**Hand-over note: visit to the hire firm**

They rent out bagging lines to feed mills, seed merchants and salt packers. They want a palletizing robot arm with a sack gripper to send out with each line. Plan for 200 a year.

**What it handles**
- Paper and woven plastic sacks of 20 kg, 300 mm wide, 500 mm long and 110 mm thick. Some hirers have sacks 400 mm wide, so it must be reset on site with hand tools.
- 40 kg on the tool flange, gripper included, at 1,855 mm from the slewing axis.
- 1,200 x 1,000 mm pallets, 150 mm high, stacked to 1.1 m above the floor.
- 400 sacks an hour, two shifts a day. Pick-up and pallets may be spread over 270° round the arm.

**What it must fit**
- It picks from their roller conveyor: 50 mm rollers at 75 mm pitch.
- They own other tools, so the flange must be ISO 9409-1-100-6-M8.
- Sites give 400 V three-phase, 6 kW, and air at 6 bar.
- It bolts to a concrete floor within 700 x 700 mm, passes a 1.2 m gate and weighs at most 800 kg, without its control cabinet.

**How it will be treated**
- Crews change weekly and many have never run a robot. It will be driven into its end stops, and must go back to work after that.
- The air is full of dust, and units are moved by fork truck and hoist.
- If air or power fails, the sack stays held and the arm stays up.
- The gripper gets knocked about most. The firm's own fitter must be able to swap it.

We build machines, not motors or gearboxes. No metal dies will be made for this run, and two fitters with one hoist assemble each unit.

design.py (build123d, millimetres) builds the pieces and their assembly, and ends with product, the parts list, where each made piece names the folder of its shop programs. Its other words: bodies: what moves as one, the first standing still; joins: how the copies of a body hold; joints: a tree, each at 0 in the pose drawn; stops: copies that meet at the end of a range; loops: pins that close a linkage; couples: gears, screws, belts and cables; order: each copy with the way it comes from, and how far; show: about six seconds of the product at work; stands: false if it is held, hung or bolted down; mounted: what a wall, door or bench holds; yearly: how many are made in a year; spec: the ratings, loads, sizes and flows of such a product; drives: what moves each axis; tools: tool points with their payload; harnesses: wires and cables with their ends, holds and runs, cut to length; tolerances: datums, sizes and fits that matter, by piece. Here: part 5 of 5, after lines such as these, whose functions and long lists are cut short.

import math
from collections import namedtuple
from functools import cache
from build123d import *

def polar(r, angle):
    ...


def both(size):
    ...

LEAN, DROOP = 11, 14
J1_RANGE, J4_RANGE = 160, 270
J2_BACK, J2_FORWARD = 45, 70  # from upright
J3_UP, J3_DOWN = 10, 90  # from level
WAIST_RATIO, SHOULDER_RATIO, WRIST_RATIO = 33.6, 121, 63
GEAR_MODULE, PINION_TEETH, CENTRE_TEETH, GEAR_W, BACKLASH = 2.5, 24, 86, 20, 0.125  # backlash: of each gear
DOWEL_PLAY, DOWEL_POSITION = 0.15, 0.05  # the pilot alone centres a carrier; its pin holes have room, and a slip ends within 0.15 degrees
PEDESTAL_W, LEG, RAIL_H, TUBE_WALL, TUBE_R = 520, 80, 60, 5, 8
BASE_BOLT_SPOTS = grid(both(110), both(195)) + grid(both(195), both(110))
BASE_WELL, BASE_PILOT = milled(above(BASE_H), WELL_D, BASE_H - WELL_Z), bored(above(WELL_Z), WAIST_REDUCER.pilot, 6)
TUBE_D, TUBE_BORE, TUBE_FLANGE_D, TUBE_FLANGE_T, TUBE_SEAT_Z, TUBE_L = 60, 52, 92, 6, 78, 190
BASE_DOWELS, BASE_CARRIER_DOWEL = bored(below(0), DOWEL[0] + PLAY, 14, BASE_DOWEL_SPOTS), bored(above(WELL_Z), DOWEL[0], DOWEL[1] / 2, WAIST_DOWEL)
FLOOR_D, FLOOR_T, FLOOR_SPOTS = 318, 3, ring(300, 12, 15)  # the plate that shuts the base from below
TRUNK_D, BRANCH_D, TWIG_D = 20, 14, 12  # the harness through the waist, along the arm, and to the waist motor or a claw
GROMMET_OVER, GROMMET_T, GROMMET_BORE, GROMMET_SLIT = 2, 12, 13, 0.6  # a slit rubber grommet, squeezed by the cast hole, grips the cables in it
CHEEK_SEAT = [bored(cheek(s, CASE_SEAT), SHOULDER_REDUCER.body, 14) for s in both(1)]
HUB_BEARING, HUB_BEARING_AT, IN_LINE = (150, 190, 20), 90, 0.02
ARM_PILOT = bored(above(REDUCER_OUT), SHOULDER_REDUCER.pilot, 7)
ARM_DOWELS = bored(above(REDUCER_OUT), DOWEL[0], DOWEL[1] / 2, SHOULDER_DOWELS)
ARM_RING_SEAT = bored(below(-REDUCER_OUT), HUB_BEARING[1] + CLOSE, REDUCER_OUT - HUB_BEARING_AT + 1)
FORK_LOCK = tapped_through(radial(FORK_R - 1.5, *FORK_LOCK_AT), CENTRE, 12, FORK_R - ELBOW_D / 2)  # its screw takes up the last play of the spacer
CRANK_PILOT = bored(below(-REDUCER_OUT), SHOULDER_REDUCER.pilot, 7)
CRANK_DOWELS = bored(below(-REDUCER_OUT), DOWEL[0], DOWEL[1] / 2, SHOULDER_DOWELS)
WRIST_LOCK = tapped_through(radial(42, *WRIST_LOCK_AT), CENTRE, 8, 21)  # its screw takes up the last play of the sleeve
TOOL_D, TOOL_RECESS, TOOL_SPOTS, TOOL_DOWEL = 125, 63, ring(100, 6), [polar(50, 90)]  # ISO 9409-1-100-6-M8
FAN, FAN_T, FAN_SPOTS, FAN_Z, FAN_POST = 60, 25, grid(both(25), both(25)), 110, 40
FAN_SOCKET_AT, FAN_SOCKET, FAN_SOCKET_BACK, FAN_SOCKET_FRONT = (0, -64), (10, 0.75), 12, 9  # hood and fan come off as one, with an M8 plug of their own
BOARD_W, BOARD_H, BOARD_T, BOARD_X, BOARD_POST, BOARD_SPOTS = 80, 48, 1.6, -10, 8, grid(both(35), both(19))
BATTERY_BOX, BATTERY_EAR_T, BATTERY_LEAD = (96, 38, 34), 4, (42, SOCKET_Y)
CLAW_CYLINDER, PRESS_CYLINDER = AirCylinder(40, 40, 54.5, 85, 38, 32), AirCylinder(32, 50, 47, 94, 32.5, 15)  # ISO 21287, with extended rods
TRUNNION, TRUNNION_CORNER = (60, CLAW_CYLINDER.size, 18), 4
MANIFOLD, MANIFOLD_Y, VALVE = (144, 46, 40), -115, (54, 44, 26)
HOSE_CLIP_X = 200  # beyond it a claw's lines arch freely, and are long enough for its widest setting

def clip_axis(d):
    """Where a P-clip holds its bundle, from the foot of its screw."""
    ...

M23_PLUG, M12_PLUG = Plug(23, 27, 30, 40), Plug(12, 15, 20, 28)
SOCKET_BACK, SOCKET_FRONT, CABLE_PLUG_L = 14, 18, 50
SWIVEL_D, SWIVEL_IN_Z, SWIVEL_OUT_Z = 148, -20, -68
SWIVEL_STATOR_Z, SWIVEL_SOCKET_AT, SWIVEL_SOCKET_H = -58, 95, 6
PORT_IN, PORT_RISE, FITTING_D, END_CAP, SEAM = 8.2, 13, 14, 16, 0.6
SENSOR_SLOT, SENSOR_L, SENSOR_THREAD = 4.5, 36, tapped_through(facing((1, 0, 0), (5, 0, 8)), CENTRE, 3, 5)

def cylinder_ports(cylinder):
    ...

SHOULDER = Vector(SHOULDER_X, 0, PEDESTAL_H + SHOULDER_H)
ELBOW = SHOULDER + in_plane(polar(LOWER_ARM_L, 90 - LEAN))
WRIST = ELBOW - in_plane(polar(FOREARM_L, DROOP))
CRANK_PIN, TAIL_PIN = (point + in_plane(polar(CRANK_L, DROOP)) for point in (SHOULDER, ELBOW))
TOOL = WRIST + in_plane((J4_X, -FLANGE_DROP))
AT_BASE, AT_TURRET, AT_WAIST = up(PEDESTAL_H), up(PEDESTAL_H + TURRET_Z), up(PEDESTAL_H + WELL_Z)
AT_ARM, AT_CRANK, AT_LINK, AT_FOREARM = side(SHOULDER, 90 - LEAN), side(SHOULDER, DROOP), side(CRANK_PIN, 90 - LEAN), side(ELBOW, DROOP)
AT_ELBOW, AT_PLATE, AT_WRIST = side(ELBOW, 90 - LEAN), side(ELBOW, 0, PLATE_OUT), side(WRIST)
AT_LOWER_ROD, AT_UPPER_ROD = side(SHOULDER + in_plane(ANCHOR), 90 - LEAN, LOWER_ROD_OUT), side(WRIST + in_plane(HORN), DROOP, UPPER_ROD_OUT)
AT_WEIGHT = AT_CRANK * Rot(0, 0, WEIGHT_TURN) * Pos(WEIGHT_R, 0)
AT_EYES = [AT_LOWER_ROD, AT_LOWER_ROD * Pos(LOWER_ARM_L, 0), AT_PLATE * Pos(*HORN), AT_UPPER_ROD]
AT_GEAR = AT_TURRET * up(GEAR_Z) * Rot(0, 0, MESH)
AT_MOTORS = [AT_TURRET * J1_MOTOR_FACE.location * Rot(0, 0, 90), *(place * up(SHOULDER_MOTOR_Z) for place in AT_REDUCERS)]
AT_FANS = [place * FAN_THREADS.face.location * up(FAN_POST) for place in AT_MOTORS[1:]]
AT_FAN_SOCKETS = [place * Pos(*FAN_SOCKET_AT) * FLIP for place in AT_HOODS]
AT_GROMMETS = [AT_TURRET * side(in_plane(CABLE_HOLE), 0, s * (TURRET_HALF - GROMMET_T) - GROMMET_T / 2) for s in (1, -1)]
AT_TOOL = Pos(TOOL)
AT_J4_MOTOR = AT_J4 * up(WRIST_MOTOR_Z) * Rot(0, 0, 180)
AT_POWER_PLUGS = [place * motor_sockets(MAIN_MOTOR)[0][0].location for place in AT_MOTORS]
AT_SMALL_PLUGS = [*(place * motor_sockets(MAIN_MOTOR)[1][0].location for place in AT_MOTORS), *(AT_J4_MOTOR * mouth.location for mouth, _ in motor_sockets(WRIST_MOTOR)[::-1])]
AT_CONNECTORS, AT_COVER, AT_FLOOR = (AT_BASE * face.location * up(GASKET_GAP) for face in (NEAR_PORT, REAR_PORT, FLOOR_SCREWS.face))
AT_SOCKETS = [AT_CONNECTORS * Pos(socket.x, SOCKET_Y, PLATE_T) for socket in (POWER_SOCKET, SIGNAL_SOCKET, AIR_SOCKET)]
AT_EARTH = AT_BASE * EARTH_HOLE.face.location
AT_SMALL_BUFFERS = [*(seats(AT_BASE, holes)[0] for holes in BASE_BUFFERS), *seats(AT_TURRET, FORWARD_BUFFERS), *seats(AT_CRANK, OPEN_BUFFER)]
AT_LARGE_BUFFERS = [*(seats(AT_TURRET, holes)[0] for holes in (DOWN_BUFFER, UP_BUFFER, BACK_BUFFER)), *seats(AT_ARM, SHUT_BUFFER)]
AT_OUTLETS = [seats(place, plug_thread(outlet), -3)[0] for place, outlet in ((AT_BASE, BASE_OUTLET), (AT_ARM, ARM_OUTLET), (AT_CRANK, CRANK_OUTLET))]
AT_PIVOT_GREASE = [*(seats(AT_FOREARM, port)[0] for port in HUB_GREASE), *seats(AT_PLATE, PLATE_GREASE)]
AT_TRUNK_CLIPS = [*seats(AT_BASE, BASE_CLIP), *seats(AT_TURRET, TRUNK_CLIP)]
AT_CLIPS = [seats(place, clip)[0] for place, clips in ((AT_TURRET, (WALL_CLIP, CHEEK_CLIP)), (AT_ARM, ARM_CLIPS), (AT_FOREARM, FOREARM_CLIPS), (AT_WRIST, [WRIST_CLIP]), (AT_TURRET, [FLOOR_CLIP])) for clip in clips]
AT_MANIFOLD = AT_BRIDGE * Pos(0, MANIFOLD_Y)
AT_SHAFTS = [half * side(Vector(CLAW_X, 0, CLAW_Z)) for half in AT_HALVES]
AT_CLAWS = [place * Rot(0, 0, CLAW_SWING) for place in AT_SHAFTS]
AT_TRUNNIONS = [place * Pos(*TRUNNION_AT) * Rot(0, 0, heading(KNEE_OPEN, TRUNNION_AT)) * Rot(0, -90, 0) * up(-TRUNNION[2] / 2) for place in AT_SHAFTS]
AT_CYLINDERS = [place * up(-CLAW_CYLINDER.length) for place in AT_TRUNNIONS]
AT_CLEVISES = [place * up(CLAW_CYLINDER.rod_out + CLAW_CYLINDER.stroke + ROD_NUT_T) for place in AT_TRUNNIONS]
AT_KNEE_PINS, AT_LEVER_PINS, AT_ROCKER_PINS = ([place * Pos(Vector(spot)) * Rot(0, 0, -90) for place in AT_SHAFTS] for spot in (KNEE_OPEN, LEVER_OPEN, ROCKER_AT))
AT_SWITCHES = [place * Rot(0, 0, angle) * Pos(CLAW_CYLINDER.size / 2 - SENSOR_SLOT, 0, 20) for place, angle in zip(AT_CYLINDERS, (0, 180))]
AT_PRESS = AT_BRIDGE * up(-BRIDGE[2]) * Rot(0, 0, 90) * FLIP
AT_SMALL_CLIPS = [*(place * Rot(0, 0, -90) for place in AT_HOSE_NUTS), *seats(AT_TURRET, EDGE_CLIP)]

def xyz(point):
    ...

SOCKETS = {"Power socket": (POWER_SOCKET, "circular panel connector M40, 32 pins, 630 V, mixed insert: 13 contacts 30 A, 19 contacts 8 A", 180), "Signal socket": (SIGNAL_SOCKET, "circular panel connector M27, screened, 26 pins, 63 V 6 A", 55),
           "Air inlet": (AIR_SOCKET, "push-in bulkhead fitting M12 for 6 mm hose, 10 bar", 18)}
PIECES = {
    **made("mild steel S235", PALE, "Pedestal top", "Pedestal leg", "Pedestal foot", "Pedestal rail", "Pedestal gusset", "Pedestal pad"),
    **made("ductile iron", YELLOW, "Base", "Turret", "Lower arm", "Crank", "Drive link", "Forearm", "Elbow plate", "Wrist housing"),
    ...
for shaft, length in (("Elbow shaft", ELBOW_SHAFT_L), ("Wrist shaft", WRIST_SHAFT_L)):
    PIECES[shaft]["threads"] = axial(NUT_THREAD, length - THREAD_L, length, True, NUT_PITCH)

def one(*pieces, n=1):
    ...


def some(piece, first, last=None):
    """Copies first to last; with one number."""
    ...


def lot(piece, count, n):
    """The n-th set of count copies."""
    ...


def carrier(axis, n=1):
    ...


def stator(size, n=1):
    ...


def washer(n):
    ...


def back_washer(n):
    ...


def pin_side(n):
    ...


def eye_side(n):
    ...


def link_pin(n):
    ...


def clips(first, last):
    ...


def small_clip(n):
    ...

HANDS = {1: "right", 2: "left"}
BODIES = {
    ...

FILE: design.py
    "turret": [*one("Turret", "Waist reducer case", "Waist O-ring", "Gear bearing outer ring", "Tube seal", "Stop pin", "Stop pin screw", "Lifting eye"), *some("Waist case screw", 16), *some("Stop buffer", 3, 4),
               "Waist seal-1", *some("Shoulder seal", 2), *some("Large stop buffer", 3),
               *some("Shoulder reducer case", 2), *some("Shoulder O-ring", 4), *some("Motor flange", 2), *some("Shoulder case screw", 32), *some("Grease nipple", 3), *some("Drain screw", 3), *some("Sealing ring", 3),
               *some("Motor O-ring", 3), *stator("Main", 1), *stator("Main", 2), *stator("Main", 3), *some("Main motor screw", 12), *some("M23 plug", 3), *some("M12 plug", 3), *some("Fan standoff", 8), *some("Fan", 2),
               *some("Fan hood", 2), *some("Hood screw", 8), *pin_side(1), "Trunk clip-2", "Clip screw-2", *clips(1, 2), *clips(9, 9), *small_clip(3),
               *some("Fan socket", 2), *some("Fan socket nut", 2), *some("Cable grommet", 2)],
    "centre gear": [*one("Centre gear", "Waist reducer input", "Gear bearing inner ring"), *some("Centre gear screw", 6)],
    "J1 rotor": [*one("Main motor rotor", "Waist pinion"), *washer(7)],
    "J2 rotor": ["Main motor rotor-2", "Shoulder reducer input-1", "Draw screw-1"],
    "J3 rotor": ["Main motor rotor-3", "Shoulder reducer input-2", "Draw screw-2"],
    "lower arm": [*one("Lower arm", "Crank bearing outer ring", "Elbow shaft", "Elbow spacer", "Locknut", "Output O-ring"), *carrier("Shoulder", 1), *lot("Shoulder carrier screw", 6, 1), *some("Elbow shaft screw", 6),
                  *some("Elbow bearing inner ring", 2), *one("Plate back bearing inner ring", "Plate bearing inner ring"), *clips(3, 4),
                  *one("Nut collar", "Tab washer", "Spacer set screw"), *some("Dowel", 4, 6), "Grease outlet screw-2", "Large stop buffer-4"],
    "crank": [*one("Crank", "Crank bearing inner ring", "Counterweight"), *carrier("Shoulder", 2), *lot("Shoulder carrier screw", 6, 2), *some("Counterweight screw", 4),
              "Output O-ring-2", *some("Side weight", 2), *some("Side weight screw", 4), *link_pin(1), *some("Dowel", 7, 9), "Grease outlet screw-3", "Stop buffer-5"],
    "drive link": ["Drive link-1", *some("Pin bearing outer ring", 5, 6), *some("Link seal", 4), *some("Link circlip", 2), *some("Link ring", 4)],
    "forearm": [*one("Forearm", "Forearm panel"), *some("Panel screw", 4), *some("Elbow bearing outer ring", 2), *some("Elbow seal", 2), *some("Wrist bearing outer ring", 2), *some("Wrist seal", 2),
                *link_pin(2), *clips(5, 7), *some("Grease nipple", 5, 6)],
    "lower rod": ["Lower rod-1", *eye_side(1), *eye_side(2)],
    "elbow plate": [*one("Elbow plate", "Plate seal", "Elbow cap"), *one("Plate back bearing outer ring", "Plate bearing outer ring"), *some("Elbow cap screw", 8), *pin_side(2), *eye_side(3), "Grease nipple-7"],
    "upper rod": ["Upper rod-1", *pin_side(3), *eye_side(4)],
    "wrist": [*one("Wrist housing", "Wrist shaft", "Wrist sleeve", "Wrist reducer case", "Wrist O-ring", "Slip ring stator", "Torque pin"), "Locknut-2", "Pivot cap-5", *lot("Pivot cap screw", 6, 5), *some("Wrist shaft screw", 6),
              *some("Wrist bearing inner ring", 2), *some("Wrist case screw", 8), *stator("Wrist"), *some("Wrist motor screw", 4), *some("M12 plug", 4, 5), *one("Grease nipple", "Sealing ring", "Drain screw", n=4),
              *pin_side(4), *clips(8, 8), *one("Nut collar", "Tab washer", n=2), "Sleeve set screw-1"],
    "J4 rotor": one("Wrist motor rotor", "Wrist reducer input", "Wrist draw screw"),
    "gripper": [*one("Tool flange", "Slip ring rotor", "Bridge plate", "Press cylinder body", "Valve manifold"), *carrier("Wrist"), *some("Tool flange screw", 6), *some("Gripper screw", 4),
                *some("Tool dowel", 2), *some("Slip ring screw", 6), *some("Gripper beam", 2), *some("Beam end cap", 4), *some("Beam screw", 4), *some("Slot nut", 14), *some("Cross plate", 2), *some("Cross plate screw", 8),
                *some("Bearing block", 4), *some("Block screw", 8), *some("Claw bush", 4), *some("Pivot bush", 8), *some("Press cylinder screw", 4), *some("Guide housing", 2), *some("Guide bush", 4),
                *some("Guide screw", 8), *some("Solenoid valve", 2), *some("Manifold screw", 2), *small_clip(1), *small_clip(2)],
    "press plate": [*one("Press plate", "Press pad", "Press cylinder rod", "Press rod washer", "Press rod end", "Press rod screw"), *some("Guide rod", 2), *some("Press plate screw", 2)],
    **{f"{hand} claw": [*one("Claw shaft", "Lever key", "Finger bar", n=n), *lot("Claw key", 2, n), *lot("Claw lever", 2, n), *lot("Claw ring", 2, n), *lot("Swing arm", 2, n), *lot("Hub clamp screw", 2, n),
                        *lot("Hub clamp screw", 2, n + 2), *one("Clevis pin", "Clevis clip", n=n + 2), *lot("Bar screw", 4, n), *lot("Finger", 6, n), *lot("Finger screw", 12, n),
                        *washer(6 + 2 * n), *washer(7 + 2 * n)] for n, hand in HANDS.items()},
    **{f"{hand} rocker": [*one("Toggle rocker", "Rocker pin", "Clevis pin", "Clevis clip", n=n), f"Clevis clip-{n + 4}"] for n, hand in HANDS.items()},
    **{f"{hand} toggle link": [f"Toggle link-{n}", *lot("Toggle bush", 2, n)] for n, hand in HANDS.items()},
    **{f"{hand} cylinder": [*one("Claw cylinder body", "Trunnion", "Claw position sensor", "Sensor set screw", n=n), *lot("Trunnion screw", 4, n), *lot("Trunnion pin", 2, n)] for n, hand in HANDS.items()},
    **{f"{hand} piston": one("Claw cylinder rod", "Rod nut", "Rod clevis", n=n) for n, hand in HANDS.items()},
}

RAIL_LEGS = [(3, 4), (2, 4), (1, 2), (1, 3)]
PRESSED = {
    "Pedestal top-1": some("Dowel", 2),
    "Base-1": ["Dowel-3"],
    "Cable tube-1": [*some("Tube bush", 2), "Dust plug-1"],
    "Waist reducer case-1": ["Waist seal-1"],
    **{f"Shoulder reducer case-{n}": [f"Shoulder seal-{n}"] for n in (1, 2)},
    "Turret-1": [*one("Tube seal", "Rod pin"), *some("Cable grommet", 2)],
    "Centre gear-1": ["Gear bearing inner ring-1"],
    "Lower arm-1": some("Dowel", 4, 6),
    "Crank-1": ["Crank bearing inner ring-1", *some("Dowel", 7, 9)],
    "Drive link-1": [*some("Pin bearing outer ring", 5, 6), *some("Link seal", 4)],
    "Forearm-1": [*some("Elbow bearing outer ring", 2), *some("Elbow seal", 2), *some("Wrist bearing outer ring", 2), *some("Wrist seal", 2)],
    "Lower rod-1": [*some("Pin bearing outer ring", 2), *some("Rod seal", 2)],
    "Elbow plate-1": [*one("Plate back bearing outer ring", "Plate bearing outer ring"), "Plate seal-1", "Rod pin-2", *one("Pin bearing outer ring", "Rod seal", n=3)],
    "Upper rod-1": ["Rod pin-3", *one("Pin bearing outer ring", "Rod seal", n=4)],
    "Wrist housing-1": ["Rod pin-4"],
    "Tool flange-1": ["Tool dowel-1"],
    "Bridge plate-1": ["Tool dowel-2"],
    **{f"Gripper beam-{n}": [f"Beam end cap-{k}" for k in (n, n + 2)] for n in (1, 2)},
    **{f"Bearing block-{n}": [f"Claw bush-{n}", *lot("Pivot bush", 2, n)] for n in range(1, 5)},
    **{f"Toggle link-{n}": lot("Toggle bush", 2, n) for n in HANDS},
    **{f"Guide housing-{n}": lot("Guide bush", 2, n) for n in (1, 2)},
}
JOINS = [
    *[[copy, holder, "press"] for holder, copies in PRESSED.items() for copy in copies],
    ["Press pad-1", "Press plate-1", "glue"],
    *[[hub, f"Claw shaft-{n}", "clamp"] for n in HANDS for hub in lot("Claw lever", 2, n) + lot("Swing arm", 2, n)],
    # The pedestal has MAG fillet welds.
    *[[f"Pedestal pad-{n}", f"Pedestal rail-{n + 4}", "weld"] for n in range(1, 5)],
    *[[f"Pedestal leg-{n}", other, "weld"] for n in range(1, 5) for other in ("Pedestal top-1", f"Pedestal foot-{n}", f"Pedestal gusset-{n}")],
    *[[f"Pedestal rail-{k + 1}", f"Pedestal leg-{n}", "weld"] for k in range(8) for n in RAIL_LEGS[k % 4]],
    *[[rail, "Pedestal top-1", "weld"] for rail in some("Pedestal rail", 4)],
    *[[f"Pedestal gusset-{n}", f"Pedestal rail-{3 if n < 3 else 1}", "weld"] for n in range(1, 5)],
]

TOP, UNDER, NEAR, FAR, REAR, FRONT = (0, 0, 1), (0, 0, -1), (0, -1, 0), (0, 1, 0), (1, 0, 0), (-1, 0, 0)


def way(place, direction=TOP):
    """A direction of that frame, in the product's."""
    return xyz((place * Pos(direction)).position - place.position)


def point(place, *local):
    return [round(v, 2) for v in (place * Pos(*local)).position]


def joint(name, on, moves, at, axis=NEAR, limits=None, kind="hinge", **words):
    return {"name": name, "type": kind, "on": on, "moves": moves, "at": xyz(at), "axis": list(axis), **({"range": list(limits)} if limits else {}), **words}


JOINTS = [
    joint("J1", "base", "turret", AT_TURRET.position, TOP, both(J1_RANGE)),
    joint("J2", "turret", "lower arm", SHOULDER, NEAR, (LEAN - J2_BACK, LEAN + J2_FORWARD)),
    joint("J3", "turret", "crank", SHOULDER, NEAR, (-J3_UP - DROOP, J3_DOWN - DROOP), after={"J2": LEAN + 40}),
    joint("elbow", "lower arm", "forearm", ELBOW),
    joint("crank pin", "crank", "drive link", CRANK_PIN),
    joint("anchor pin", "turret", "lower rod", AT_LOWER_ROD.position),
    joint("plate pivot", "lower arm", "elbow plate", AT_PLATE.position),
    joint("upper rod pin", "elbow plate", "upper rod", AT_EYES[2].position),
    joint("wrist pivot", "forearm", "wrist", WRIST),
    joint("J4", "wrist", "gripper", TOOL, TOP, both(J4_RANGE)),
    joint("centre gear", "turret", "centre gear", AT_GEAR.position, TOP),
    *[joint(f"J{k + 1} rotor", "turret", f"J{k + 1} rotor", place.position, NEAR if k else TOP) for k, place in enumerate(AT_MOTORS)],
    joint("J4 rotor", "wrist", "J4 rotor", AT_J4_MOTOR.position, TOP),
    joint("press", "gripper", "press plate", AT_PRESS.position, UNDER, (0, PRESS_CYLINDER.stroke), "slide"),
    *[j for k, hand in enumerate(HANDS.values()) for j in (
        joint(f"{hand} claw", "gripper", f"{hand} claw", AT_CLAWS[k].position, way(AT_CLAWS[k])),
        joint(f"{hand} rocker", "gripper", f"{hand} rocker", AT_ROCKER_PINS[k].position),
        joint(f"{hand} knee", f"{hand} rocker", f"{hand} toggle link", AT_KNEE_PINS[k].position),
        joint(f"{hand} trunnion", "gripper", f"{hand} cylinder", point(AT_TRUNNIONS[k], 0, 0, TRUNNION[2] / 2)),
        joint(f"{hand} grip", f"{hand} cylinder", f"{hand} piston", AT_CLEVISES[k].position, way(AT_CYLINDERS[k], UNDER), (0, CLAW_CYLINDER.stroke), "slide"))],
]
LOOPS = [
    {"between": ["drive link", "forearm"], "at": xyz(TAIL_PIN), "axis": NEAR},
    {"between": ["lower rod", "elbow plate"], "at": xyz(AT_EYES[1].position), "axis": NEAR},
    {"between": ["upper rod", "wrist"], "at": xyz(AT_EYES[3].position), "axis": NEAR},
    *[{"between": [f"{hand} {first}", f"{hand} {second}"], "at": xyz(place.position), "axis": NEAR}
      for first, second, places in (("piston", "rocker", AT_KNEE_PINS), ("toggle link", "claw", AT_LEVER_PINS)) for hand, place in zip(HANDS.values(), places)],
]
COUPLES = [
    {"follows": "centre gear", "drive": "J1", "ratio": -WAIST_RATIO, "between": ["Waist reducer input-1", "Waist reducer carrier-1"], "unit": True},
    {"follows": "J1 rotor", "drive": "centre gear", "ratio": -CENTRE_TEETH / PINION_TEETH, "between": ["Waist pinion-1", "Centre gear-1"]},
    *[{"follows": f"J{n + 1} rotor", "drive": f"J{n + 1}", "ratio": SHOULDER_RATIO, "between": one("Shoulder reducer input", "Shoulder reducer carrier", n=n), "unit": True} for n in (1, 2)],
    {"follows": "J4 rotor", "drive": "J4", "ratio": WRIST_RATIO, "between": one("Wrist reducer input", "Wrist reducer carrier"), "unit": True},
]
# A servo axis has its motor's torque times its ratio, less 15 to 20%, within the reducer's rating.
# The waist's bearings bear 4000 N m, and twice that in a stop. The controller keeps the tilt under 4000: loaded at full reach it lifts with 8 rad/s2, and with 3.5 while J1 runs at full speed.
# Air swings a claw with 24 N m at least, and with 44 at 5 degrees and 90 at 1 degree from shut; the arm lifts only when both sensors report the toggles past centre.
DRIVES = [
    {"joint": "J1", "by": one("Main motor stator", "Main motor rotor", n=1), "rated": 1400, "peak": 3600, "speed": 180, "brake": True},
    *[{"joint": f"J{n}", "by": one("Main motor stator", "Main motor rotor", n=n), "rated": 1450, "peak": 4000, "speed": 200, "brake": True} for n in (2, 3)],
    {"joint": "J4", "by": one("Wrist motor stator", "Wrist motor rotor"), "rated": 120, "peak": 360, "speed": 350, "brake": True},
    *[{"joint": f"{hand} grip", "by": one("Claw cylinder body", "Claw cylinder rod", n=n), "rated": 686, "peak": 754, "speed": 250} for n, hand in HANDS.items()],
    {"joint": "press", "by": one("Press cylinder body", "Press cylinder rod"), "rated": 415, "peak": 483, "speed": 250},  # up and down, at 6 bar
]


# ================================================================ order of assembly
def fit(direction, travel, *lots):
    """One step for each copy or list of copies, all from the same side."""
    return [{"put": [copies] if isinstance(copies, str) else copies, "from": list(direction), "travel": travel} for copies in lots]


def group(name, first, *steps):
    return {"group": name, "steps": [{"put": [first] if isinstance(first, str) else first}, *steps]}


def rings(piece, n=1):
    return one(f"{piece} outer ring", f"{piece} inner ring", n=n)


def whole_reducer(axis):
    return [*one(f"{axis} reducer case", f"{axis} reducer input"), *carrier(axis)]


def whole_motor(size, n=1):
    return [*stator(size, n), f"{size} motor rotor-{n}"]


def rod_pin(n):
    return [*fit(NEAR, 50, f"Rod pin-{n}", f"Thrust ring-{n}"), *fit(FAR, 70, *back_washer(n))]


def close_eye(n):
    return fit(NEAR, 40, *washer(n), f"Pivot cap-{n}", lot("Pivot cap screw", 6, n))


def screw_in(piece, places, *numbers):
    return [step for n in numbers for step in fit(way(places[n - 1]), 20, f"{piece}-{n}")]


def pin_link(n):
    return [*fit(FAR, 100, f"Link pin-{n}"), *fit(FAR, 30, lot("Link pin screw", 4, n)), *fit(NEAR, 40, f"Link sleeve-{n}", *washer(n + 4))]


def shoulder_drive(n, direction):
    return [group(f"J{n + 1} reducer", [f"Shoulder reducer case-{n}", *carrier("Shoulder", n)], *fit(xyz(-Vector(direction)), 30, f"Shoulder seal-{n}")),
            group(f"J{n + 1} motor", whole_motor("Main", n + 1), *fit(xyz(-Vector(direction)), 60, f"Motor O-ring-{n + 1}", *one("Shoulder reducer input", "Draw screw", n=n))),
            *fit(direction, 130, lot("Dowel", 3, n + 1), one("Output O-ring", "Shoulder O-ring", n=n), f"@J{n + 1} reducer", lot("Shoulder carrier screw", 6, n), f"Shoulder O-ring-{n + 2}", f"Motor flange-{n}",
                 lot("Shoulder case screw", 16, n), one("Grease nipple", "Sealing ring", n=n + 1), f"Drain screw-{n + 1}", f"@J{n + 1} motor", lot("Main motor screw", 4, n + 1)),
            *fit(UNDER, 30, one("M23 plug", "M12 plug", n=n + 1)),
            group(f"fan {n}", f"Fan hood-{n}", *fit(TOP, 20, f"Fan socket-{n}"), *fit(UNDER, 80, f"Fan socket nut-{n}", f"Fan-{n}")), *fit(TOP, 90, lot("Fan standoff", 4, n), f"@fan {n}", lot("Hood screw", 4, n))]


def pin_toggle(n, pin, clip, travel):
    return [*fit(way(AT_SHAFTS[n - 1], UNDER), travel, pin), *fit(TOP, 20, f"Clevis clip-{clip}")]


def claw_groups(n):
    claw, cylinder, hand = AT_CLAWS[n - 1], AT_CYLINDERS[n - 1], HANDS[n]
    ends = [(2 * n - 1, way(claw, UNDER)), (2 * n, way(claw))]
    return [
        *[group(f"block {k}", f"Bearing block-{k}", *fit(out, 20, f"Claw bush-{k}", lot("Pivot bush", 2, k))) for k, out in ends],
        group(f"{hand} toggle link", f"Toggle link-{n}", *fit(way(claw), 20, lot("Toggle bush", 2, n))),
        group(f"{hand} cylinder", one("Claw cylinder body", "Claw cylinder rod", n=n), *fit(way(cylinder, UNDER), 70, f"Claw position sensor-{n}"),
              *fit(way(AT_SWITCHES[n - 1], REAR), 20, f"Sensor set screw-{n}"), *fit(way(cylinder), 120, f"Trunnion-{n}", lot("Trunnion screw", 4, n), f"Rod nut-{n}", f"Rod clevis-{n}")),
        group(f"{hand} claw", f"Claw shaft-{n}", *fit(way(claw, REAR), 20, f"Lever key-{n}"), *[step for k, out in ends for step in fit(out, 180, f"Claw lever-{k}", f"Claw ring-{k}")],
              *fit(TOP, 50, f"@{hand} toggle link"), *pin_toggle(n, f"Clevis pin-{n + 2}", n + 2, 70), *fit(way(claw, NEAR), 40, lot("Hub clamp screw", 2, n)),
              *[step for k, out in ends for step in (*fit(out, 150, f"@block {k}"), *fit(way(claw, REAR), 20, f"Claw key-{k}"), *fit(out, 40, f"Swing arm-{k}", *washer(7 + k)))],
              *fit(way(claw, NEAR), 45, lot("Hub clamp screw", 2, n + 2)), *fit(TOP, 90, f"Cross plate-{n}", lot("Block screw", 4, n), f"Toggle rocker-{n}"), *pin_toggle(n, f"Rocker pin-{n}", n + 4, 100),
              *fit(way(cylinder, UNDER), 170, f"@{hand} cylinder"), *[step for k, out in ends for step in fit(out, 40, f"Trunnion pin-{k}")], *pin_toggle(n, f"Clevis pin-{n}", n, 90),
              *fit(way(claw, FRONT), 40, f"Finger bar-{n}", lot("Bar screw", 4, n)), *fit(way(claw, REAR), 30, lot("Finger", 6, n), lot("Finger screw", 12, n))),
    ]


ORDER = [
    # The waist is built upside down on the bench, and then stands in the assembly stand until the robot goes on its pedestal.
    group("base", "Base-1", *fit(TOP, 30, "Dowel-3"), *screw_in("Stop buffer", AT_SMALL_BUFFERS, 1, 2), *screw_in("Grease outlet screw", AT_OUTLETS, 1)),
    group("centre gear", "Centre gear-1", *fit(TOP, 30, rings("Gear bearing"))),
    group("waist reducer", whole_reducer("Waist"), *fit(UNDER, 30, "Waist seal-1"), *fit(TOP, 60, "@centre gear", some("Centre gear screw", 6), "Waist O-ring-1")),
    group("cable tube", "Cable tube-1", *fit(TOP, TUBE_L, "Tube O-ring-1", "Dust plug-1"), *fit(UNDER, 40, "Tube bush-1")),
    group("waist", "Turret-1", *fit(UNDER, 130, "Tube seal-1", "@waist reducer", some("Waist case screw", 16), "Stop pin-1"), *fit(FRONT, 30, "Stop pin screw-1"), *fit(UNDER, 130, "Carrier O-ring-1", "@base"),
          *fit(UNDER, 210, some("Waist carrier screw", 12), "@cable tube", some("Tube screw", 4))),
    {"put": ["@waist"]},
    *fit(TOP, 40, "Tube bush-2", "Lifting eye-1"), *screw_in("Stop buffer", AT_SMALL_BUFFERS, 3, 4), *screw_in("Large stop buffer", AT_LARGE_BUFFERS, 1, 2, 3),
    *fit(NEAR, 40, one("Grease nipple", "Sealing ring"), "Drain screw-1"), *rod_pin(1),
    group("waist motor", whole_motor("Main"), *fit(UNDER, 70, "Motor O-ring-1", "Waist pinion-1", *washer(7))),
    *fit(TOP, 380, "@waist motor"), *fit(TOP, 60, some("Main motor screw", 4)), *fit(REAR, 20, one("M23 plug", "M12 plug")),
    group("drive link", "Drive link-1", *fit(NEAR, 50, rings("Pin bearing", 5), rings("Pin bearing", 6), some("Link circlip", 2), ["Link seal-2", "Link seal-4"], ["Link ring-2", "Link ring-4"]),
          *fit(FAR, 30, ["Link seal-1", "Link seal-3"], ["Link ring-1", "Link ring-3"])),
    group("crank", "Crank-1", *screw_in("Stop buffer", AT_SMALL_BUFFERS, 5)),
    group("lower arm", "Lower arm-1", *screw_in("Grease outlet screw", AT_OUTLETS, 2), *screw_in("Large stop buffer", AT_LARGE_BUFFERS, 4),
          {"put": ["@crank"], "turn": {"at": xyz(SHOULDER), "axis": NEAR, "angle": -60}, "path": [[0, -43.5, 0], way(AT_ARM, (0, -260, 0))]},
          *fit(FAR, 40, rings("Crank bearing")), *screw_in("Grease outlet screw", AT_OUTLETS, 3),
          *fit(way(AT_LINK, REAR), 120, "@drive link"), *pin_link(1)),
    *fit(TOP, 300, "@lower arm"),
    *shoulder_drive(1, NEAR), *shoulder_drive(2, FAR),
    group("forearm", "Forearm-1", *[step for n, direction in ((1, FAR), (2, NEAR)) for step in fit(direction, 50, rings("Elbow bearing", n), rings("Wrist bearing", n), one("Elbow seal", "Wrist seal", n=n))],
          *fit(NEAR, 20, "Forearm panel-1", some("Panel screw", 4)), *[step for k in (0, 1) for step in fit(way(AT_PIVOT_GREASE[k]), 20, f"Grease nipple-{k + 5}")]),
    *fit(TOP, 160, "@forearm"), *fit(FAR, 280, "Elbow shaft-1"), *fit(FAR, 30, some("Elbow shaft screw", 6)),
    *fit(NEAR, 150, "Elbow spacer-1"), *pin_link(2),
    group("counterweight", "Counterweight-1", *fit(FAR, 130, "Side weight-1", some("Side weight screw", 2)), *fit(NEAR, 130, "Side weight-2", some("Side weight screw", 3, 4))),
    *fit(way(AT_WEIGHT, REAR), 140, "@counterweight", some("Counterweight screw", 4)),
    group("wrist motor", whole_motor("Wrist"), *fit(UNDER, 40, "Wrist reducer input-1", "Wrist draw screw-1")),
    group("tool flange", "Tool flange-1", *fit(UNDER, 30, "Tool dowel-1")),
    group("wrist", "Wrist housing-1", *rod_pin(4), *fit(UNDER, 80, ["Wrist reducer case-1", *carrier("Wrist")], some("Wrist case screw", 8), "@tool flange", some("Tool flange screw", 6)),
          *fit(NEAR, 20, "Grease nipple-4"), *fit(FAR, 20, "Sealing ring-4", "Drain screw-4"), *fit(TOP, 60, "Wrist O-ring-1", "@wrist motor", some("Wrist motor screw", 4)), *fit(FAR, 20, some("M12 plug", 4, 5))),
    *fit(FRONT, 120, "@wrist"), *fit(NEAR, 190, "Wrist shaft-1"), *fit(NEAR, 30, some("Wrist shaft screw", 6)), *fit(FAR, 60, "Wrist sleeve-1", *one("Nut collar", "Tab washer", "Locknut", n=2), "Pivot cap-5", lot("Pivot cap screw", 6, 5)),
    *fit(way(AT_WRIST * WRIST_LOCK.face.location), 25, "Sleeve set screw-1"),
    group("upper rod", "Upper rod-1", *rod_pin(3), *fit(NEAR, 50, "Rod seal-4", rings("Pin bearing", 4))),
    *fit(NEAR, 60, "@upper rod"), *close_eye(4),
    group("elbow plate", "Elbow plate-1", *fit(FAR, 50, rings("Plate back bearing"), "Plate seal-1"), *rod_pin(2), *fit(NEAR, 50, rings("Plate bearing"), "Rod seal-3", rings("Pin bearing", 3), "Grease nipple-7")),
    *fit(NEAR, 80, "@elbow plate", *one("Nut collar", "Tab washer", "Locknut"), "Elbow cap-1", some("Elbow cap screw", 8)), *close_eye(3),
    *fit(way(AT_ARM * FORK_LOCK.face.location), 30, "Spacer set screw-1"),
    group("lower rod", "Lower rod-1", *fit(NEAR, 50, some("Rod seal", 2), rings("Pin bearing", 1), rings("Pin bearing", 2))),
    *fit(NEAR, 40, "@lower rod"), *close_eye(1), *close_eye(2),
    *claw_groups(1), *claw_groups(2),
    *[group(f"guide {n}", f"Guide housing-{n}", *fit(TOP, 70, f"Guide bush-{2 * n - 1}"), *fit(UNDER, 30, f"Guide bush-{2 * n}")) for n in (1, 2)],
    # The guide rods are screwed to the press plate last, while they stand in their bushes.
    group("gripper", "Bridge plate-1", *fit(UNDER, 40, "@guide 1", "@guide 2", some("Guide screw", 8), some("Gripper beam", 2), one("Press cylinder body", "Press cylinder rod")),
          *fit(REAR, 320, some("Slot nut", 8), "Slot nut-13"), *fit(FRONT, 190, some("Slot nut", 9, 12), "Slot nut-14"),
          *fit(FRONT, 20, some("Beam end cap", 2)), *fit(REAR, 20, some("Beam end cap", 3, 4)),
          *fit(TOP, 50, "Tool dowel-2", some("Beam screw", 4), some("Press cylinder screw", 4), ["Valve manifold-1", *some("Solenoid valve", 2)], some("Manifold screw", 2)),
          *fit(UNDER, 100, "@right claw", "@left claw"), *fit(UNDER, 30, some("Cross plate screw", 8)), *fit(UNDER, 130, some("Guide rod", 2)),
          *fit(UNDER, 40, *one("Press rod washer", "Press plate", "Press rod end", "Press rod screw"), some("Press plate screw", 2), "Press pad-1"), *fit(TOP, 20, *small_clip(1), *small_clip(2))),
    *fit(UNDER, 90, one("Slip ring rotor", "Slip ring stator"), some("Slip ring screw", 6), "Torque pin-1"),
    # The harness is laid with its clips on it, and they are screwed down as it goes.
    *fit(UNDER, 60, *one("Lock washer", "Earth screw", "Trunk clip", "Clip screw")),
    *[{"put": [copy], "path": [[0, -20, 0], [110, 0, 0], [0, 0, 300]]} for copy in one("Trunk clip", "Clip screw", n=2)],
    *fit(REAR, 20, *small_clip(3)), *fit(NEAR, 25, "Cable grommet-1"), *fit(FAR, 25, "Cable grommet-2"),
    *[step for k, place in enumerate(AT_CLIPS) for step in fit(way(place), 20, *clips(k + 1, k + 1))],
    group("connector plate", "Connector plate-1", *fit(NEAR, 30, one(*SOCKETS)), *fit(FAR, 30, [f"{name} nut-1" for name in SOCKETS])),
    group("board cover", "Board cover-1", *fit(REAR, 30, "Battery box-1", some("Battery box screw", 2)), *fit(FRONT, 30, some("Board standoff", 4), "Encoder board-1", some("Board screw", 4))),
    *fit(NEAR, 40, "Port gasket-1", "@connector plate", some("Cover screw", 4)), *fit(REAR, 40, "Port gasket-2", "@board cover", some("Cover screw", 5, 8)),
    *fit(UNDER, 30, "Floor gasket-1", "Base floor-1", some("Floor screw", len(FLOOR_SPOTS))),
    group("pedestal", "Pedestal top-1", *fit(UNDER, 60, some("Pedestal leg", 4)), *[step for k in range(8) for step in fit(xyz(polar(1, 90 * k)), 100, f"Pedestal rail-{k + 1}")],
          *fit(FRONT, 60, some("Pedestal gusset", 2)), *fit(REAR, 60, some("Pedestal gusset", 3, 4)), *fit(UNDER, 30, some("Pedestal foot", 4), some("Pedestal pad", 4)), *fit(TOP, 30, some("Dowel", 2))),
    *fit(UNDER, 60, "@pedestal"), *fit(TOP, 50, some("Floor anchor", 4)),
    *[{"put": [f"Base screw-{k + 1}"], "path": [[0, 0, 50], [x, 0, 0] if abs(x) > abs(y) else [0, y, 0]]} for k, (x, y) in enumerate(BASE_BOLT_SPOTS)],
    *fit(NEAR, 40, one("Power cable plug", "Signal cable plug")),
    *fit(UNDER, 40, "@gripper", some("Gripper screw", 4)),
]


# ================================================================ wiring
# The controller stands in a cabinet of its own. Through the two plugs at the base it gives:
#   400 V three-phase from four servo amplifiers: J1 to J3 10 A each (30 A peak) on 1.5 mm2, J4 1.7 A (5 A peak) on 0.75 mm2, each with its earth; a further earth goes to the base;
#   24 V from four brake outputs, 1 A each (J4 0.4 A): all by the power socket;
#   5 V 0.5 A and four RS-485 pairs for the absolute encoders, by the signal socket and the encoder board, which adds the 3.6 V backup cell;
#   24 V 0.2 A for the two fans, by the signal socket;
#   24 V 0.2 A, four valve outputs and four sensor inputs for the gripper, by the signal socket and the slip ring; air at 6 bar comes by the air inlet.
# Its stop buttons and gate switch act on two channels: they cut the amplifiers (STO) and the brake outputs, so the spring brakes close.
# The toggles, the double solenoid valves and the inlet check valve then keep the sack in the claws.
# Each motor has a jacketed, screened servo cable. Inside base and turret its jacket is off, and its fine PTFE cores, which slide on each other and bear the most twist, run in a sleeve.
# Every signal and fan cable in the arm is screened, in a jacket for 600 V. The screens go to the plugs' shells, and through the board's posts and the sockets to the base.
def end(on, by, place, at, out, **words):
    return {"on": on, "by": by, "at": point(place, *at), "out": way(place, out), **words}


def plugged(motor, copy, by, place, plug):
    return end(motor, by, place, (plug.tail, 0, plug.rise), REAR, drawn=copy)


def clipped(copy, place, d):
    return {"by": copy, "at": point(place, *clip_axis(d)), "along": way(place, FAR)}


def swivel_port(part, by, d, angle, z, **words):
    return end(f"Slip ring {part}-1", by, AT_TOOL, (*polar(d / 2, angle), z), (*polar(1, angle), 0), **words)


def via(place, *points):
    return [point(place, *p) for p in points]


def sleeved(*stations):
    return {"via": list(stations), "cover": "sleeve"}


def hose(start, stop, colour="grey"):
    return {"kind": f"{colour} PU hose 6 mm", "d": 6, "from": start, "to": stop}


def signal_cable(kind, start, stop, nets, first=1, supply=0.2, size=0.14):
    """The first two cores carry the supply; a screen ends in its drain wire."""
    colours = ("brown", "white", "green", "yellow", "grey", "pink", "blue", "red", "black", "violet")
    cores = [[net, str(first + k), str(k + 1), "drain" if net == SCREEN else colours[k], supply if k < 2 else 0.1] for k, net in enumerate(nets)]
    return {"kind": f"{len(nets) - nets.count(SCREEN)}x{size} {kind}", "from": start, "to": stop, "cores": cores}


def sensor_cable(hand):
    """The M8 port's order is that of IEC 60947-5-2."""
    shut, is_open = SENSOR_NETS[hand]
    cores = [[net, pin, pin, colour, 0.1] for pin, net, colour in (("1", "+24V", "brown"), ("2", is_open, "white"), ("3", "0V", "blue"), ("4", shut, "black"))]
    return {"kind": "4x0.14 sensor cable", "from": "sensor", "to": "input", "cores": cores}


def fan_cable(n):
    return {"kind": "2x0.14 PTFE screened robot cable", "from": "signal", "to": f"fan{n}", "cores": [[net, str(19 + 2 * n + k), pin, colour, 0.1] for k, (pin, net, colour) in enumerate(FAN_PINS)]}


def encoder_nets(n):
    return ["+5V", "GND", f"D{n}+", f"D{n}-", "VBAT", "GND", SCREEN]


def motor_cores(n):
    """Net, pin of the base's socket, pin of the motor's plug, size, colour and amps. The main motors and the base's earth take the socket's 13 heavy contacts."""
    size, amps, brake, first, pins = (1.5, 10, 1.0, 4 * n - 3, M23_PINS) if n < 4 else (0.75, 1.7, 0.4, 14, M12_POWER_PINS)
    return [*((f"J{n} {phase}", first + k, pins[phase], size, colour, amps) for k, (phase, colour) in enumerate(zip("UVW", ("brown", "black", "grey")))), ("PE", first + 3, pins["PE"], size, "green-yellow", 0),
            *((f"J{n} {lead}", 16 + 2 * n + k, pins[lead], 0.5, colour, brake) for k, (lead, colour) in enumerate((("brake+", "red"), ("brake-", "blue"))))]


def bare_cores(n):
    return [[net, f"power.{pin}", f"strip{n}.{contact}", f"{size} mm2 PTFE flex 600 V {colour}", amps] for net, pin, contact, size, colour, amps in motor_cores(n)]


def servo_cable(n):
    cores = [[net, str(contact), str(contact), f"{colour} {size} mm2", amps] for net, _, contact, size, colour, amps in motor_cores(n)]
    return {"kind": f"6x{motor_cores(n)[0][3]} PTFE screened robot cable 600 V", "from": f"strip{n}", "to": f"motor{n}", "cores": cores}


def strip(at, along):
    return {"by": "strip", "body": "turret", "at": point(AT_TURRET, *at), "along": along}


def shoulder_runs(n, s, lead, to_motor, to_encoder):
    """Out through the grommet in the cheek, and under the motor to its plugs; the fan's cable goes on round it."""
    turret = lambda *points: via(AT_TURRET, *[(x, s * y, z) for x, y, z in points])
    return [sleeved("clip9", *lead, f"strip{n}"), [f"strip{n}", 48, f"cheek{n}"], [f"cheek{n}", to_motor, f"motor{n}"], [f"cheek{n}", to_encoder, f"encoder{n}"],
            [f"cheek{n}", 405, *turret((-36, 262, 175), (-30, 285, 290), (-50, 291, 395)), f"fan{n}"]]


M23_PINS = {"U": 1, "V": 2, "PE": 3, "brake+": 4, "brake-": 5, "W": 6}  # the 6-pin M23 power insert: its third place is the leading earth contact
M12_POWER_PINS = {"U": 1, "V": 2, "W": 3, "brake+": 4, "brake-": 5, "PE": 6}  # IEC 61076-2-111, M-coded: 1 to 5, and the earth contact
FAN_PINS = (("1", "+24V", "brown"), ("3", "0V", "blue"))
SCREEN = "SHIELD"
SENSOR_NETS = {hand: [f"{hand} is shut", f"{hand} is open"] for hand in HANDS.values()}
GRIPPER_NETS = ["+24V", "0V", "claws shut", "claws open", "press down", "press up", *SENSOR_NETS["right"], *SENSOR_NETS["left"]]
LINK_NETS = ["+5V_IN", "GND", *(f"D{n}{sign}" for n in range(1, 5) for sign in "+-"), SCREEN]
ARM_HARNESS = {
    "name": "Arm",
    "after": "Torque pin-1",

    "ends": {
        "power": end("Connector plate-1", "M40 32", AT_SOCKETS[0], (0, 0, -SOCKET_BACK), UNDER, drawn="Power socket-1", fitted_in_place=True),
        "signal": end("Connector plate-1", "M27 26", AT_SOCKETS[1], (0, 0, -SOCKET_BACK), UNDER, drawn="Signal socket-1", fitted_in_place=True),
        "earth": end("Earth screw-1", "ring M6", AT_EARTH, (0, 0, 0), (1, 0.3, 0), row=UNDER),
        "air": end("Air inlet-1", "fitting", AT_SOCKETS[2], (0, 0, -SOCKET_BACK), UNDER),
        **{f"board{n}": {"board": "Encoder board-1", "ref": f"J{n}", "keyed": "numbered sleeves"} for n in range(1, 6)},
        **{f"motor{n}": plugged(f"Main motor housing-{n}", f"M23 plug-{n}", "M23 6", AT_POWER_PLUGS[n - 1], M23_PLUG) for n in (1, 2, 3)},
        **{f"encoder{n}": plugged(f"Main motor housing-{n}", f"M12 plug-{n}", "M12 8", AT_SMALL_PLUGS[n - 1], M12_PLUG) for n in (1, 2, 3)},
        **{f"fan{n}": end(f"Fan socket-{n - 1}", "M8 3", AT_FAN_SOCKETS[n - 2], (0, 0, FAN_SOCKET_FRONT), TOP, exit=REAR) for n in (2, 3)},
        "strip1": strip((148, 55, 118), NEAR), "strip2": strip((-45, -135, 134), NEAR), "strip3": strip((-45, 135, 134), FAR), "strip4": strip((105, 108, 261), (1, 0.4, 0.15)),
        "encoder4": plugged("Wrist motor housing-1", "M12 plug-4", "M12 8", AT_SMALL_PLUGS[3], M12_PLUG),
        "motor4": plugged("Wrist motor housing-1", "M12 plug-5", "M12 power 6", AT_SMALL_PLUGS[4], M12_PLUG),
        "tool": swivel_port("stator", "M12 12", SWIVEL_D + 2 * SWIVEL_SOCKET_H, SWIVEL_SOCKET_AT, SWIVEL_IN_Z, exit=TOP),
        "tool air": swivel_port("stator", "fitting", SWIVEL_D, 75, SWIVEL_IN_Z),
    },
    "holds": {
        **{f"trunk{k + 1}": clipped(f"Trunk clip-{k + 1}", place, TRUNK_D) for k, place in enumerate(AT_TRUNK_CLIPS)},
        **{f"clip{k + 1}": clipped(f"Cable clip-{k + 1}", place, BRANCH_D) for k, place in enumerate(AT_CLIPS)},
        "encoders": {"at": point(AT_BASE, 105, BOARD_X - 8, 50), "along": REAR},
        "waist": clipped("Small clip-3", AT_SMALL_CLIPS[2], TWIG_D),
        **{f"cheek{k + 2}": {"by": f"Cable grommet-{k + 1}", "at": point(place, 0, 0, GROMMET_T / 2), "along": FAR} for k, place in enumerate(AT_GROMMETS)},
    },
    "runs": [
        sleeved("power", 150, *via(AT_BASE, (-42, -122, 40)), "trunk1"), ["power", 160, "earth"], ["signal", 148, *via(AT_BASE, (8, -150, 72), (-12, -125, 40)), "trunk1"], ["air", 158, *via(AT_BASE, (40, -135, 42)), "trunk1"],
        ["signal", 300, *via(AT_BASE, (25, -115, 52), (105, -30, 56)), "board5"],
        sleeved("trunk1", 215, *via(AT_BASE, (25, -127, 40), (55, -85, 42), (72, -24, 50)), "encoders"), *[["encoders", length, f"board{k + 1}"] for k, length in enumerate((85, 82, 85, 95))],
        # The trunk hangs clear of the floor, and J1 twists it over the whole rise from the base's clip to the turret's.
        sleeved("trunk1", 530, *via(AT_BASE, (0, -12, 55), (0, 0, 110), (0, 0, 167), (0, 0, 245)), *via(AT_TURRET, (-10, 28, 160), (-8, 55, 195), (12, 72, 230)), "trunk2"),
        sleeved("trunk2", 255, *via(AT_TURRET, (125, 105, 200), (75, 92, 135)), "clip9"),
        *shoulder_runs(2, -1, [270, *via(AT_TURRET, (-48, 50, 118), (-55, 0, 116), (-46, -90, 128))], 215, 215), *shoulder_runs(3, 1, [88], 205, 230),
        sleeved("trunk2", 210, *via(AT_TURRET, (140, 92, 215), (148, 85, 150)), "strip1"), ["strip1", 115, *via(AT_TURRET, (152, 0, 114)), "waist"], ["waist", 155, "motor1"], ["waist", 155, "encoder1"],
        sleeved("trunk2", 36, "strip4", 104, "clip1", 360, *via(AT_TURRET, (140, 147, 382), (35, 145, 398), (-50, 140, 420)), "clip2"),
        sleeved("clip2", 520, *via(AT_TURRET, (-150, 250, 440), (-110, 300, 520), (-50, 200, 565)), "clip3", 355, *via(AT_ARM, (325, -22, -15), (420, -21, -70), (480, 0, -103)), "clip4"),
        sleeved("clip4", 640, *via(AT_ARM, (740, -10, -160), (900, -10, -150), (975, 90, -70)), "clip5", 210, *via(AT_FOREARM, (-300, 132, -7)), "clip6"),
        sleeved("clip6", 176, *via(AT_FOREARM, (-480, 102, -40)), "clip7", 395, *via(AT_FOREARM, (-715, -50, -66)), "clip8"),
        sleeved("clip8", 160, "motor4"), ["clip8", 160, "encoder4"],
        ["clip8", 315, *via(AT_WRIST, (-100, 20, -100), (-180, -50, -100)), "tool"], ["clip8", 305, *via(AT_WRIST, (-80, 15, -100), (-140, -85, -122)), "tool air"],
    ],
    "wires": [*(wire for n in range(1, 5) for wire in bare_cores(n)), ["PE", "power.13", "earth.1", "2.5 mm2 green-yellow", 0]],
    "cables": [*(servo_cable(n) for n in range(1, 5)), *(signal_cable("PTFE screened twisted-pair robot cable", f"board{n}", f"encoder{n}", encoder_nets(n)) for n in range(1, 5)), fan_cable(2), fan_cable(3),
               signal_cable("screened twisted-pair cable", "signal", "board5", LINK_NETS, supply=0.5),
               signal_cable("PTFE screened robot cable", "signal", "tool", [*GRIPPER_NETS, SCREEN], len(LINK_NETS) + 1, size=0.08), hose("air", "tool air", "black")],
}
FAN_LEADS = [{"name": f"Fan {n} lead", "after": f"Fan-{n}", "runs": [["fan", 60, "socket"]],
              "ends": {"fan": end(f"Fan-{n}", "lead", AT_FANS[n - 1], (0, FAN / 2, FAN_T / 2), FAR), "socket": end(f"Fan socket-{n}", "solder", AT_FAN_SOCKETS[n - 1], (0, 0, -FAN_SOCKET_BACK), UNDER)},
              "wires": [[net, f"fan.{k + 1}", f"socket.{pin}", f"AWG26 {colour}", 0.1] for k, (pin, net, colour) in enumerate(FAN_PINS)]} for n in (1, 2)]
BATTERY_HARNESS = {
    "name": "Battery",
    "after": "Board screw-1",
    "ends": {"cell": end("Battery box-1", "lead", AT_COVER, (*BATTERY_LEAD, -2), UNDER), "board": {"board": "Encoder board-1", "ref": "J6"}},
    "runs": [["cell", 80, "board"]],
    "wires": [["CELL", "cell.1", "board.1", "AWG26 red", 0.001], ["GND", "cell.2", "board.2", "AWG26 black", 0.001]],
}


def manifold_port(by, x, y, z):
    out = (math.copysign(1, x), 0, 0) if abs(x) == MANIFOLD[0] / 2 else NEAR
    return end("Valve manifold-1", by, AT_MANIFOLD, (x, y, z), out)


def cylinder_port(copy, place, cylinder, k):
    """The fittings are swivelled toward the near side."""
    middle = Vector(point(place, 0, cylinder.size / 2 + PORT_RISE, cylinder_ports(cylinder)[k]))
    return {"on": copy, "by": "fitting", "at": xyz(middle + (0, -FITTING_D / 2, 0)), "out": NEAR}


def line(name, start, stop, cable, length, *points):
    return {"name": name, "ends": {"a": start, "b": stop}, "runs": [["a", length, *via(AT_TOOL, *points), "b"]], "cables": [cable]}


def claw_lines(n, s):
    """Two hoses and the sensor's lead."""
    half = lambda *points: via(AT_TOOL, *[(s * x, y, z) for x, y, z in points])
    ends = {**{f"valve{k}": manifold_port("fitting", s * MANIFOLD_END, y, 10) for k, y in enumerate((-4, 12))},
            **{f"port{k}": cylinder_port(f"Claw cylinder body-{n}", AT_CYLINDERS[n - 1], CLAW_CYLINDER, k) for k in (0, 1)},
            "input": manifold_port("M8 4", s * MANIFOLD_END, -12, 29), "sensor": end(f"Claw position sensor-{n}", "lead", AT_SWITCHES[n - 1], (5, 0, SENSOR_L - 6), REAR)}
    holds = {"fork": {"at": half((HOSE_CLIP_X - 30, -105, -79))[0], "along": REAR}, "clip": clipped(f"Small clip-{n}", AT_SMALL_CLIPS[n - 1], TWIG_D)}
    runs = [["valve0", 105, "fork"], ["valve1", 105, "fork"], ["input", 85, "fork"], ["fork", 30, "clip"],
            ["clip", 255, *half((275, -100, -35), (332, -75, -35)), "port0"], ["clip", 195, *half((255, -92, -30)), "port1"], ["clip", 205, *half((295, -112, -75), (305, -80, -112)), "sensor"]]
    return {"name": f"{HANDS[n].title()} claw", "after": "Press pad-1", "ends": ends, "holds": holds, "runs": runs,
            "cables": [hose("valve0", "port0"), hose("valve1", "port1"), sensor_cable(HANDS[n])]}


MANIFOLD_END = MANIFOLD[0] / 2
GRIPPER_LINES = [
    line("Valve cable", swivel_port("rotor", "lead", TOOL_D, -25, SWIVEL_OUT_Z), manifold_port("M12 12", MANIFOLD_END, 8, 31), signal_cable("robot cable", "a", "b", GRIPPER_NETS), 165, (140, -60, -58)),
    line("Valve air", swivel_port("rotor", "fitting", TOOL_D, -155, SWIVEL_OUT_Z), manifold_port("fitting", -MANIFOLD_END, 8, 31), hose("a", "b"), 145, (-112, -62, -58)),
    claw_lines(1, 1), claw_lines(2, -1),
    *[line(f"Press air {k + 1}", manifold_port("fitting", x, -MANIFOLD[1] / 2, 8), cylinder_port("Press cylinder body-1", AT_PRESS, PRESS_CYLINDER, k), hose("a", "b", "black"), length, *points)
      for k, (x, length, points) in enumerate(((28, 265, ((28, -178, -105), (30, -120, -140))), (46, 285, ((46, -185, -115), (42, -120, -170)))))],
]


def floor_cable(name, k, by, kind, d, length, *points):
    """It hangs down the pedestal and goes on to the controller."""
    plug = end(f"{name} socket-1", by, AT_SOCKETS[k], (0, 0, SOCKET_FRONT + CABLE_PLUG_L), TOP, drawn=f"{name} cable plug-1")
    floor = {"by": "open", "at": [PEDESTAL_W / 2 + 70, points[-1][1], d / 2 + 0.5], "out": FRONT}
    return {"name": f"{name} cable", "ends": {"a": plug, "b": floor}, "runs": [["a", length, *map(list, points), "b"]], "cables": [{"kind": kind, "d": d, "from": "a", "to": "b"}]}


HARNESSES = [ARM_HARNESS, BATTERY_HARNESS, *FAN_LEADS, *GRIPPER_LINES,
             floor_cable("Power", 0, "M40 32", "motor cable", 19, 810, (0, -375, 480), (90, -380, 200), (200, -385, 40)),
             floor_cable("Signal", 1, "M27 26", "screened signal cable", 11, 750, (50, -340, 500), (140, -335, 230), (220, -345, 45))]


def axes(*tables):
    return [point(holes.face.location, *spot, -holes.depth / 2) for holes in tables for spot in holes.spots]


def carrier_seat(face_r, pilot, dowels, *in_line):
    """A reducer's carrier goes onto its pilot and its dowels at once: they are bored in one set-up, and held to a close position."""
    features = [{"at": at, "size": "H7", "position": zone} for tables, zone in (((pilot, dowels), DOWEL_POSITION), (in_line, IN_LINE)) for at in axes(*tables)]
    return {"datums": [point(pilot.face.location, face_r, 0, 0), *axes(pilot, dowels)[:2]], "features": features}


TOLERANCES = {"Base": carrier_seat(60, BASE_PILOT, BASE_CARRIER_DOWEL), "Lower arm": carrier_seat(40, ARM_PILOT, ARM_DOWELS, ARM_RING_SEAT), "Crank": carrier_seat(40, CRANK_PILOT, CRANK_DOWELS),
              "Turret": {"datums": [point(CHEEK_SEAT[0].face.location, 106, 0, 0), *axes(CHEEK_SEAT[0])], "features": [{"at": at, "size": "H7", "position": IN_LINE} for at in axes(*CHEEK_SEAT)]}}
OPEN, SHUT = ({"right grip": travel, "left grip": travel} for travel in (0, CLAW_CYLINDER.stroke))
product = {
    "name": "Four-axis palletizing robot arm with sack gripper",
    "yearly": 200,
    "pieces": PIECES,
    "bodies": BODIES,
    "joins": JOINS,
    "joints": JOINTS,
    "loops": LOOPS,
    "couples": COUPLES,
    "drives": DRIVES,
    "stops": [{"joint": name, "at": end, "between": one(f"{kind} cylinder rod", f"{kind} cylinder body", n=n)}
              for name, kind, n, cylinder in (("right grip", "Claw", 1, CLAW_CYLINDER), ("left grip", "Claw", 2, CLAW_CYLINDER), ("press", "Press", 1, PRESS_CYLINDER)) for end in (0, cylinder.stroke)],
    "tools": [{"on": "Tool flange-1", "at": xyz(TOOL), "payload_kg": 40}],  # gripper (17.5 kg) and sack together
    "harnesses": HARNESSES,
    "tolerances": TOLERANCES,
    "order": ORDER,
    "show": [{"move": {"J1": -95, "J2": 45, "J3": 25, "J4": 95}, "seconds": 1.2}, {"move": {**SHUT, "press": 40}, "seconds": 0.4}, {"move": {"J2": 10, "J3": -8}, "seconds": 0.8},
             {"move": {"J1": 70, "J4": -160}, "seconds": 1.4}, {"move": {"J2": 62, "J3": 42}, "seconds": 0.9}, {"move": {**OPEN, "press": 0}, "seconds": 0.4},
             {"move": {"J2": 0, "J3": 0}, "seconds": 0.8}, {"move": {"J1": 0, "J4": 0}, "seconds": 0.8}],
    "stands": False,
    "mounted": some("Pedestal foot", 4) + some("Floor anchor", 4),
    "spec": {"grams": 725000, "volts": 400, "watts": 6000, "mates": [["Tool flange-1", "PCD 100"]]},
}
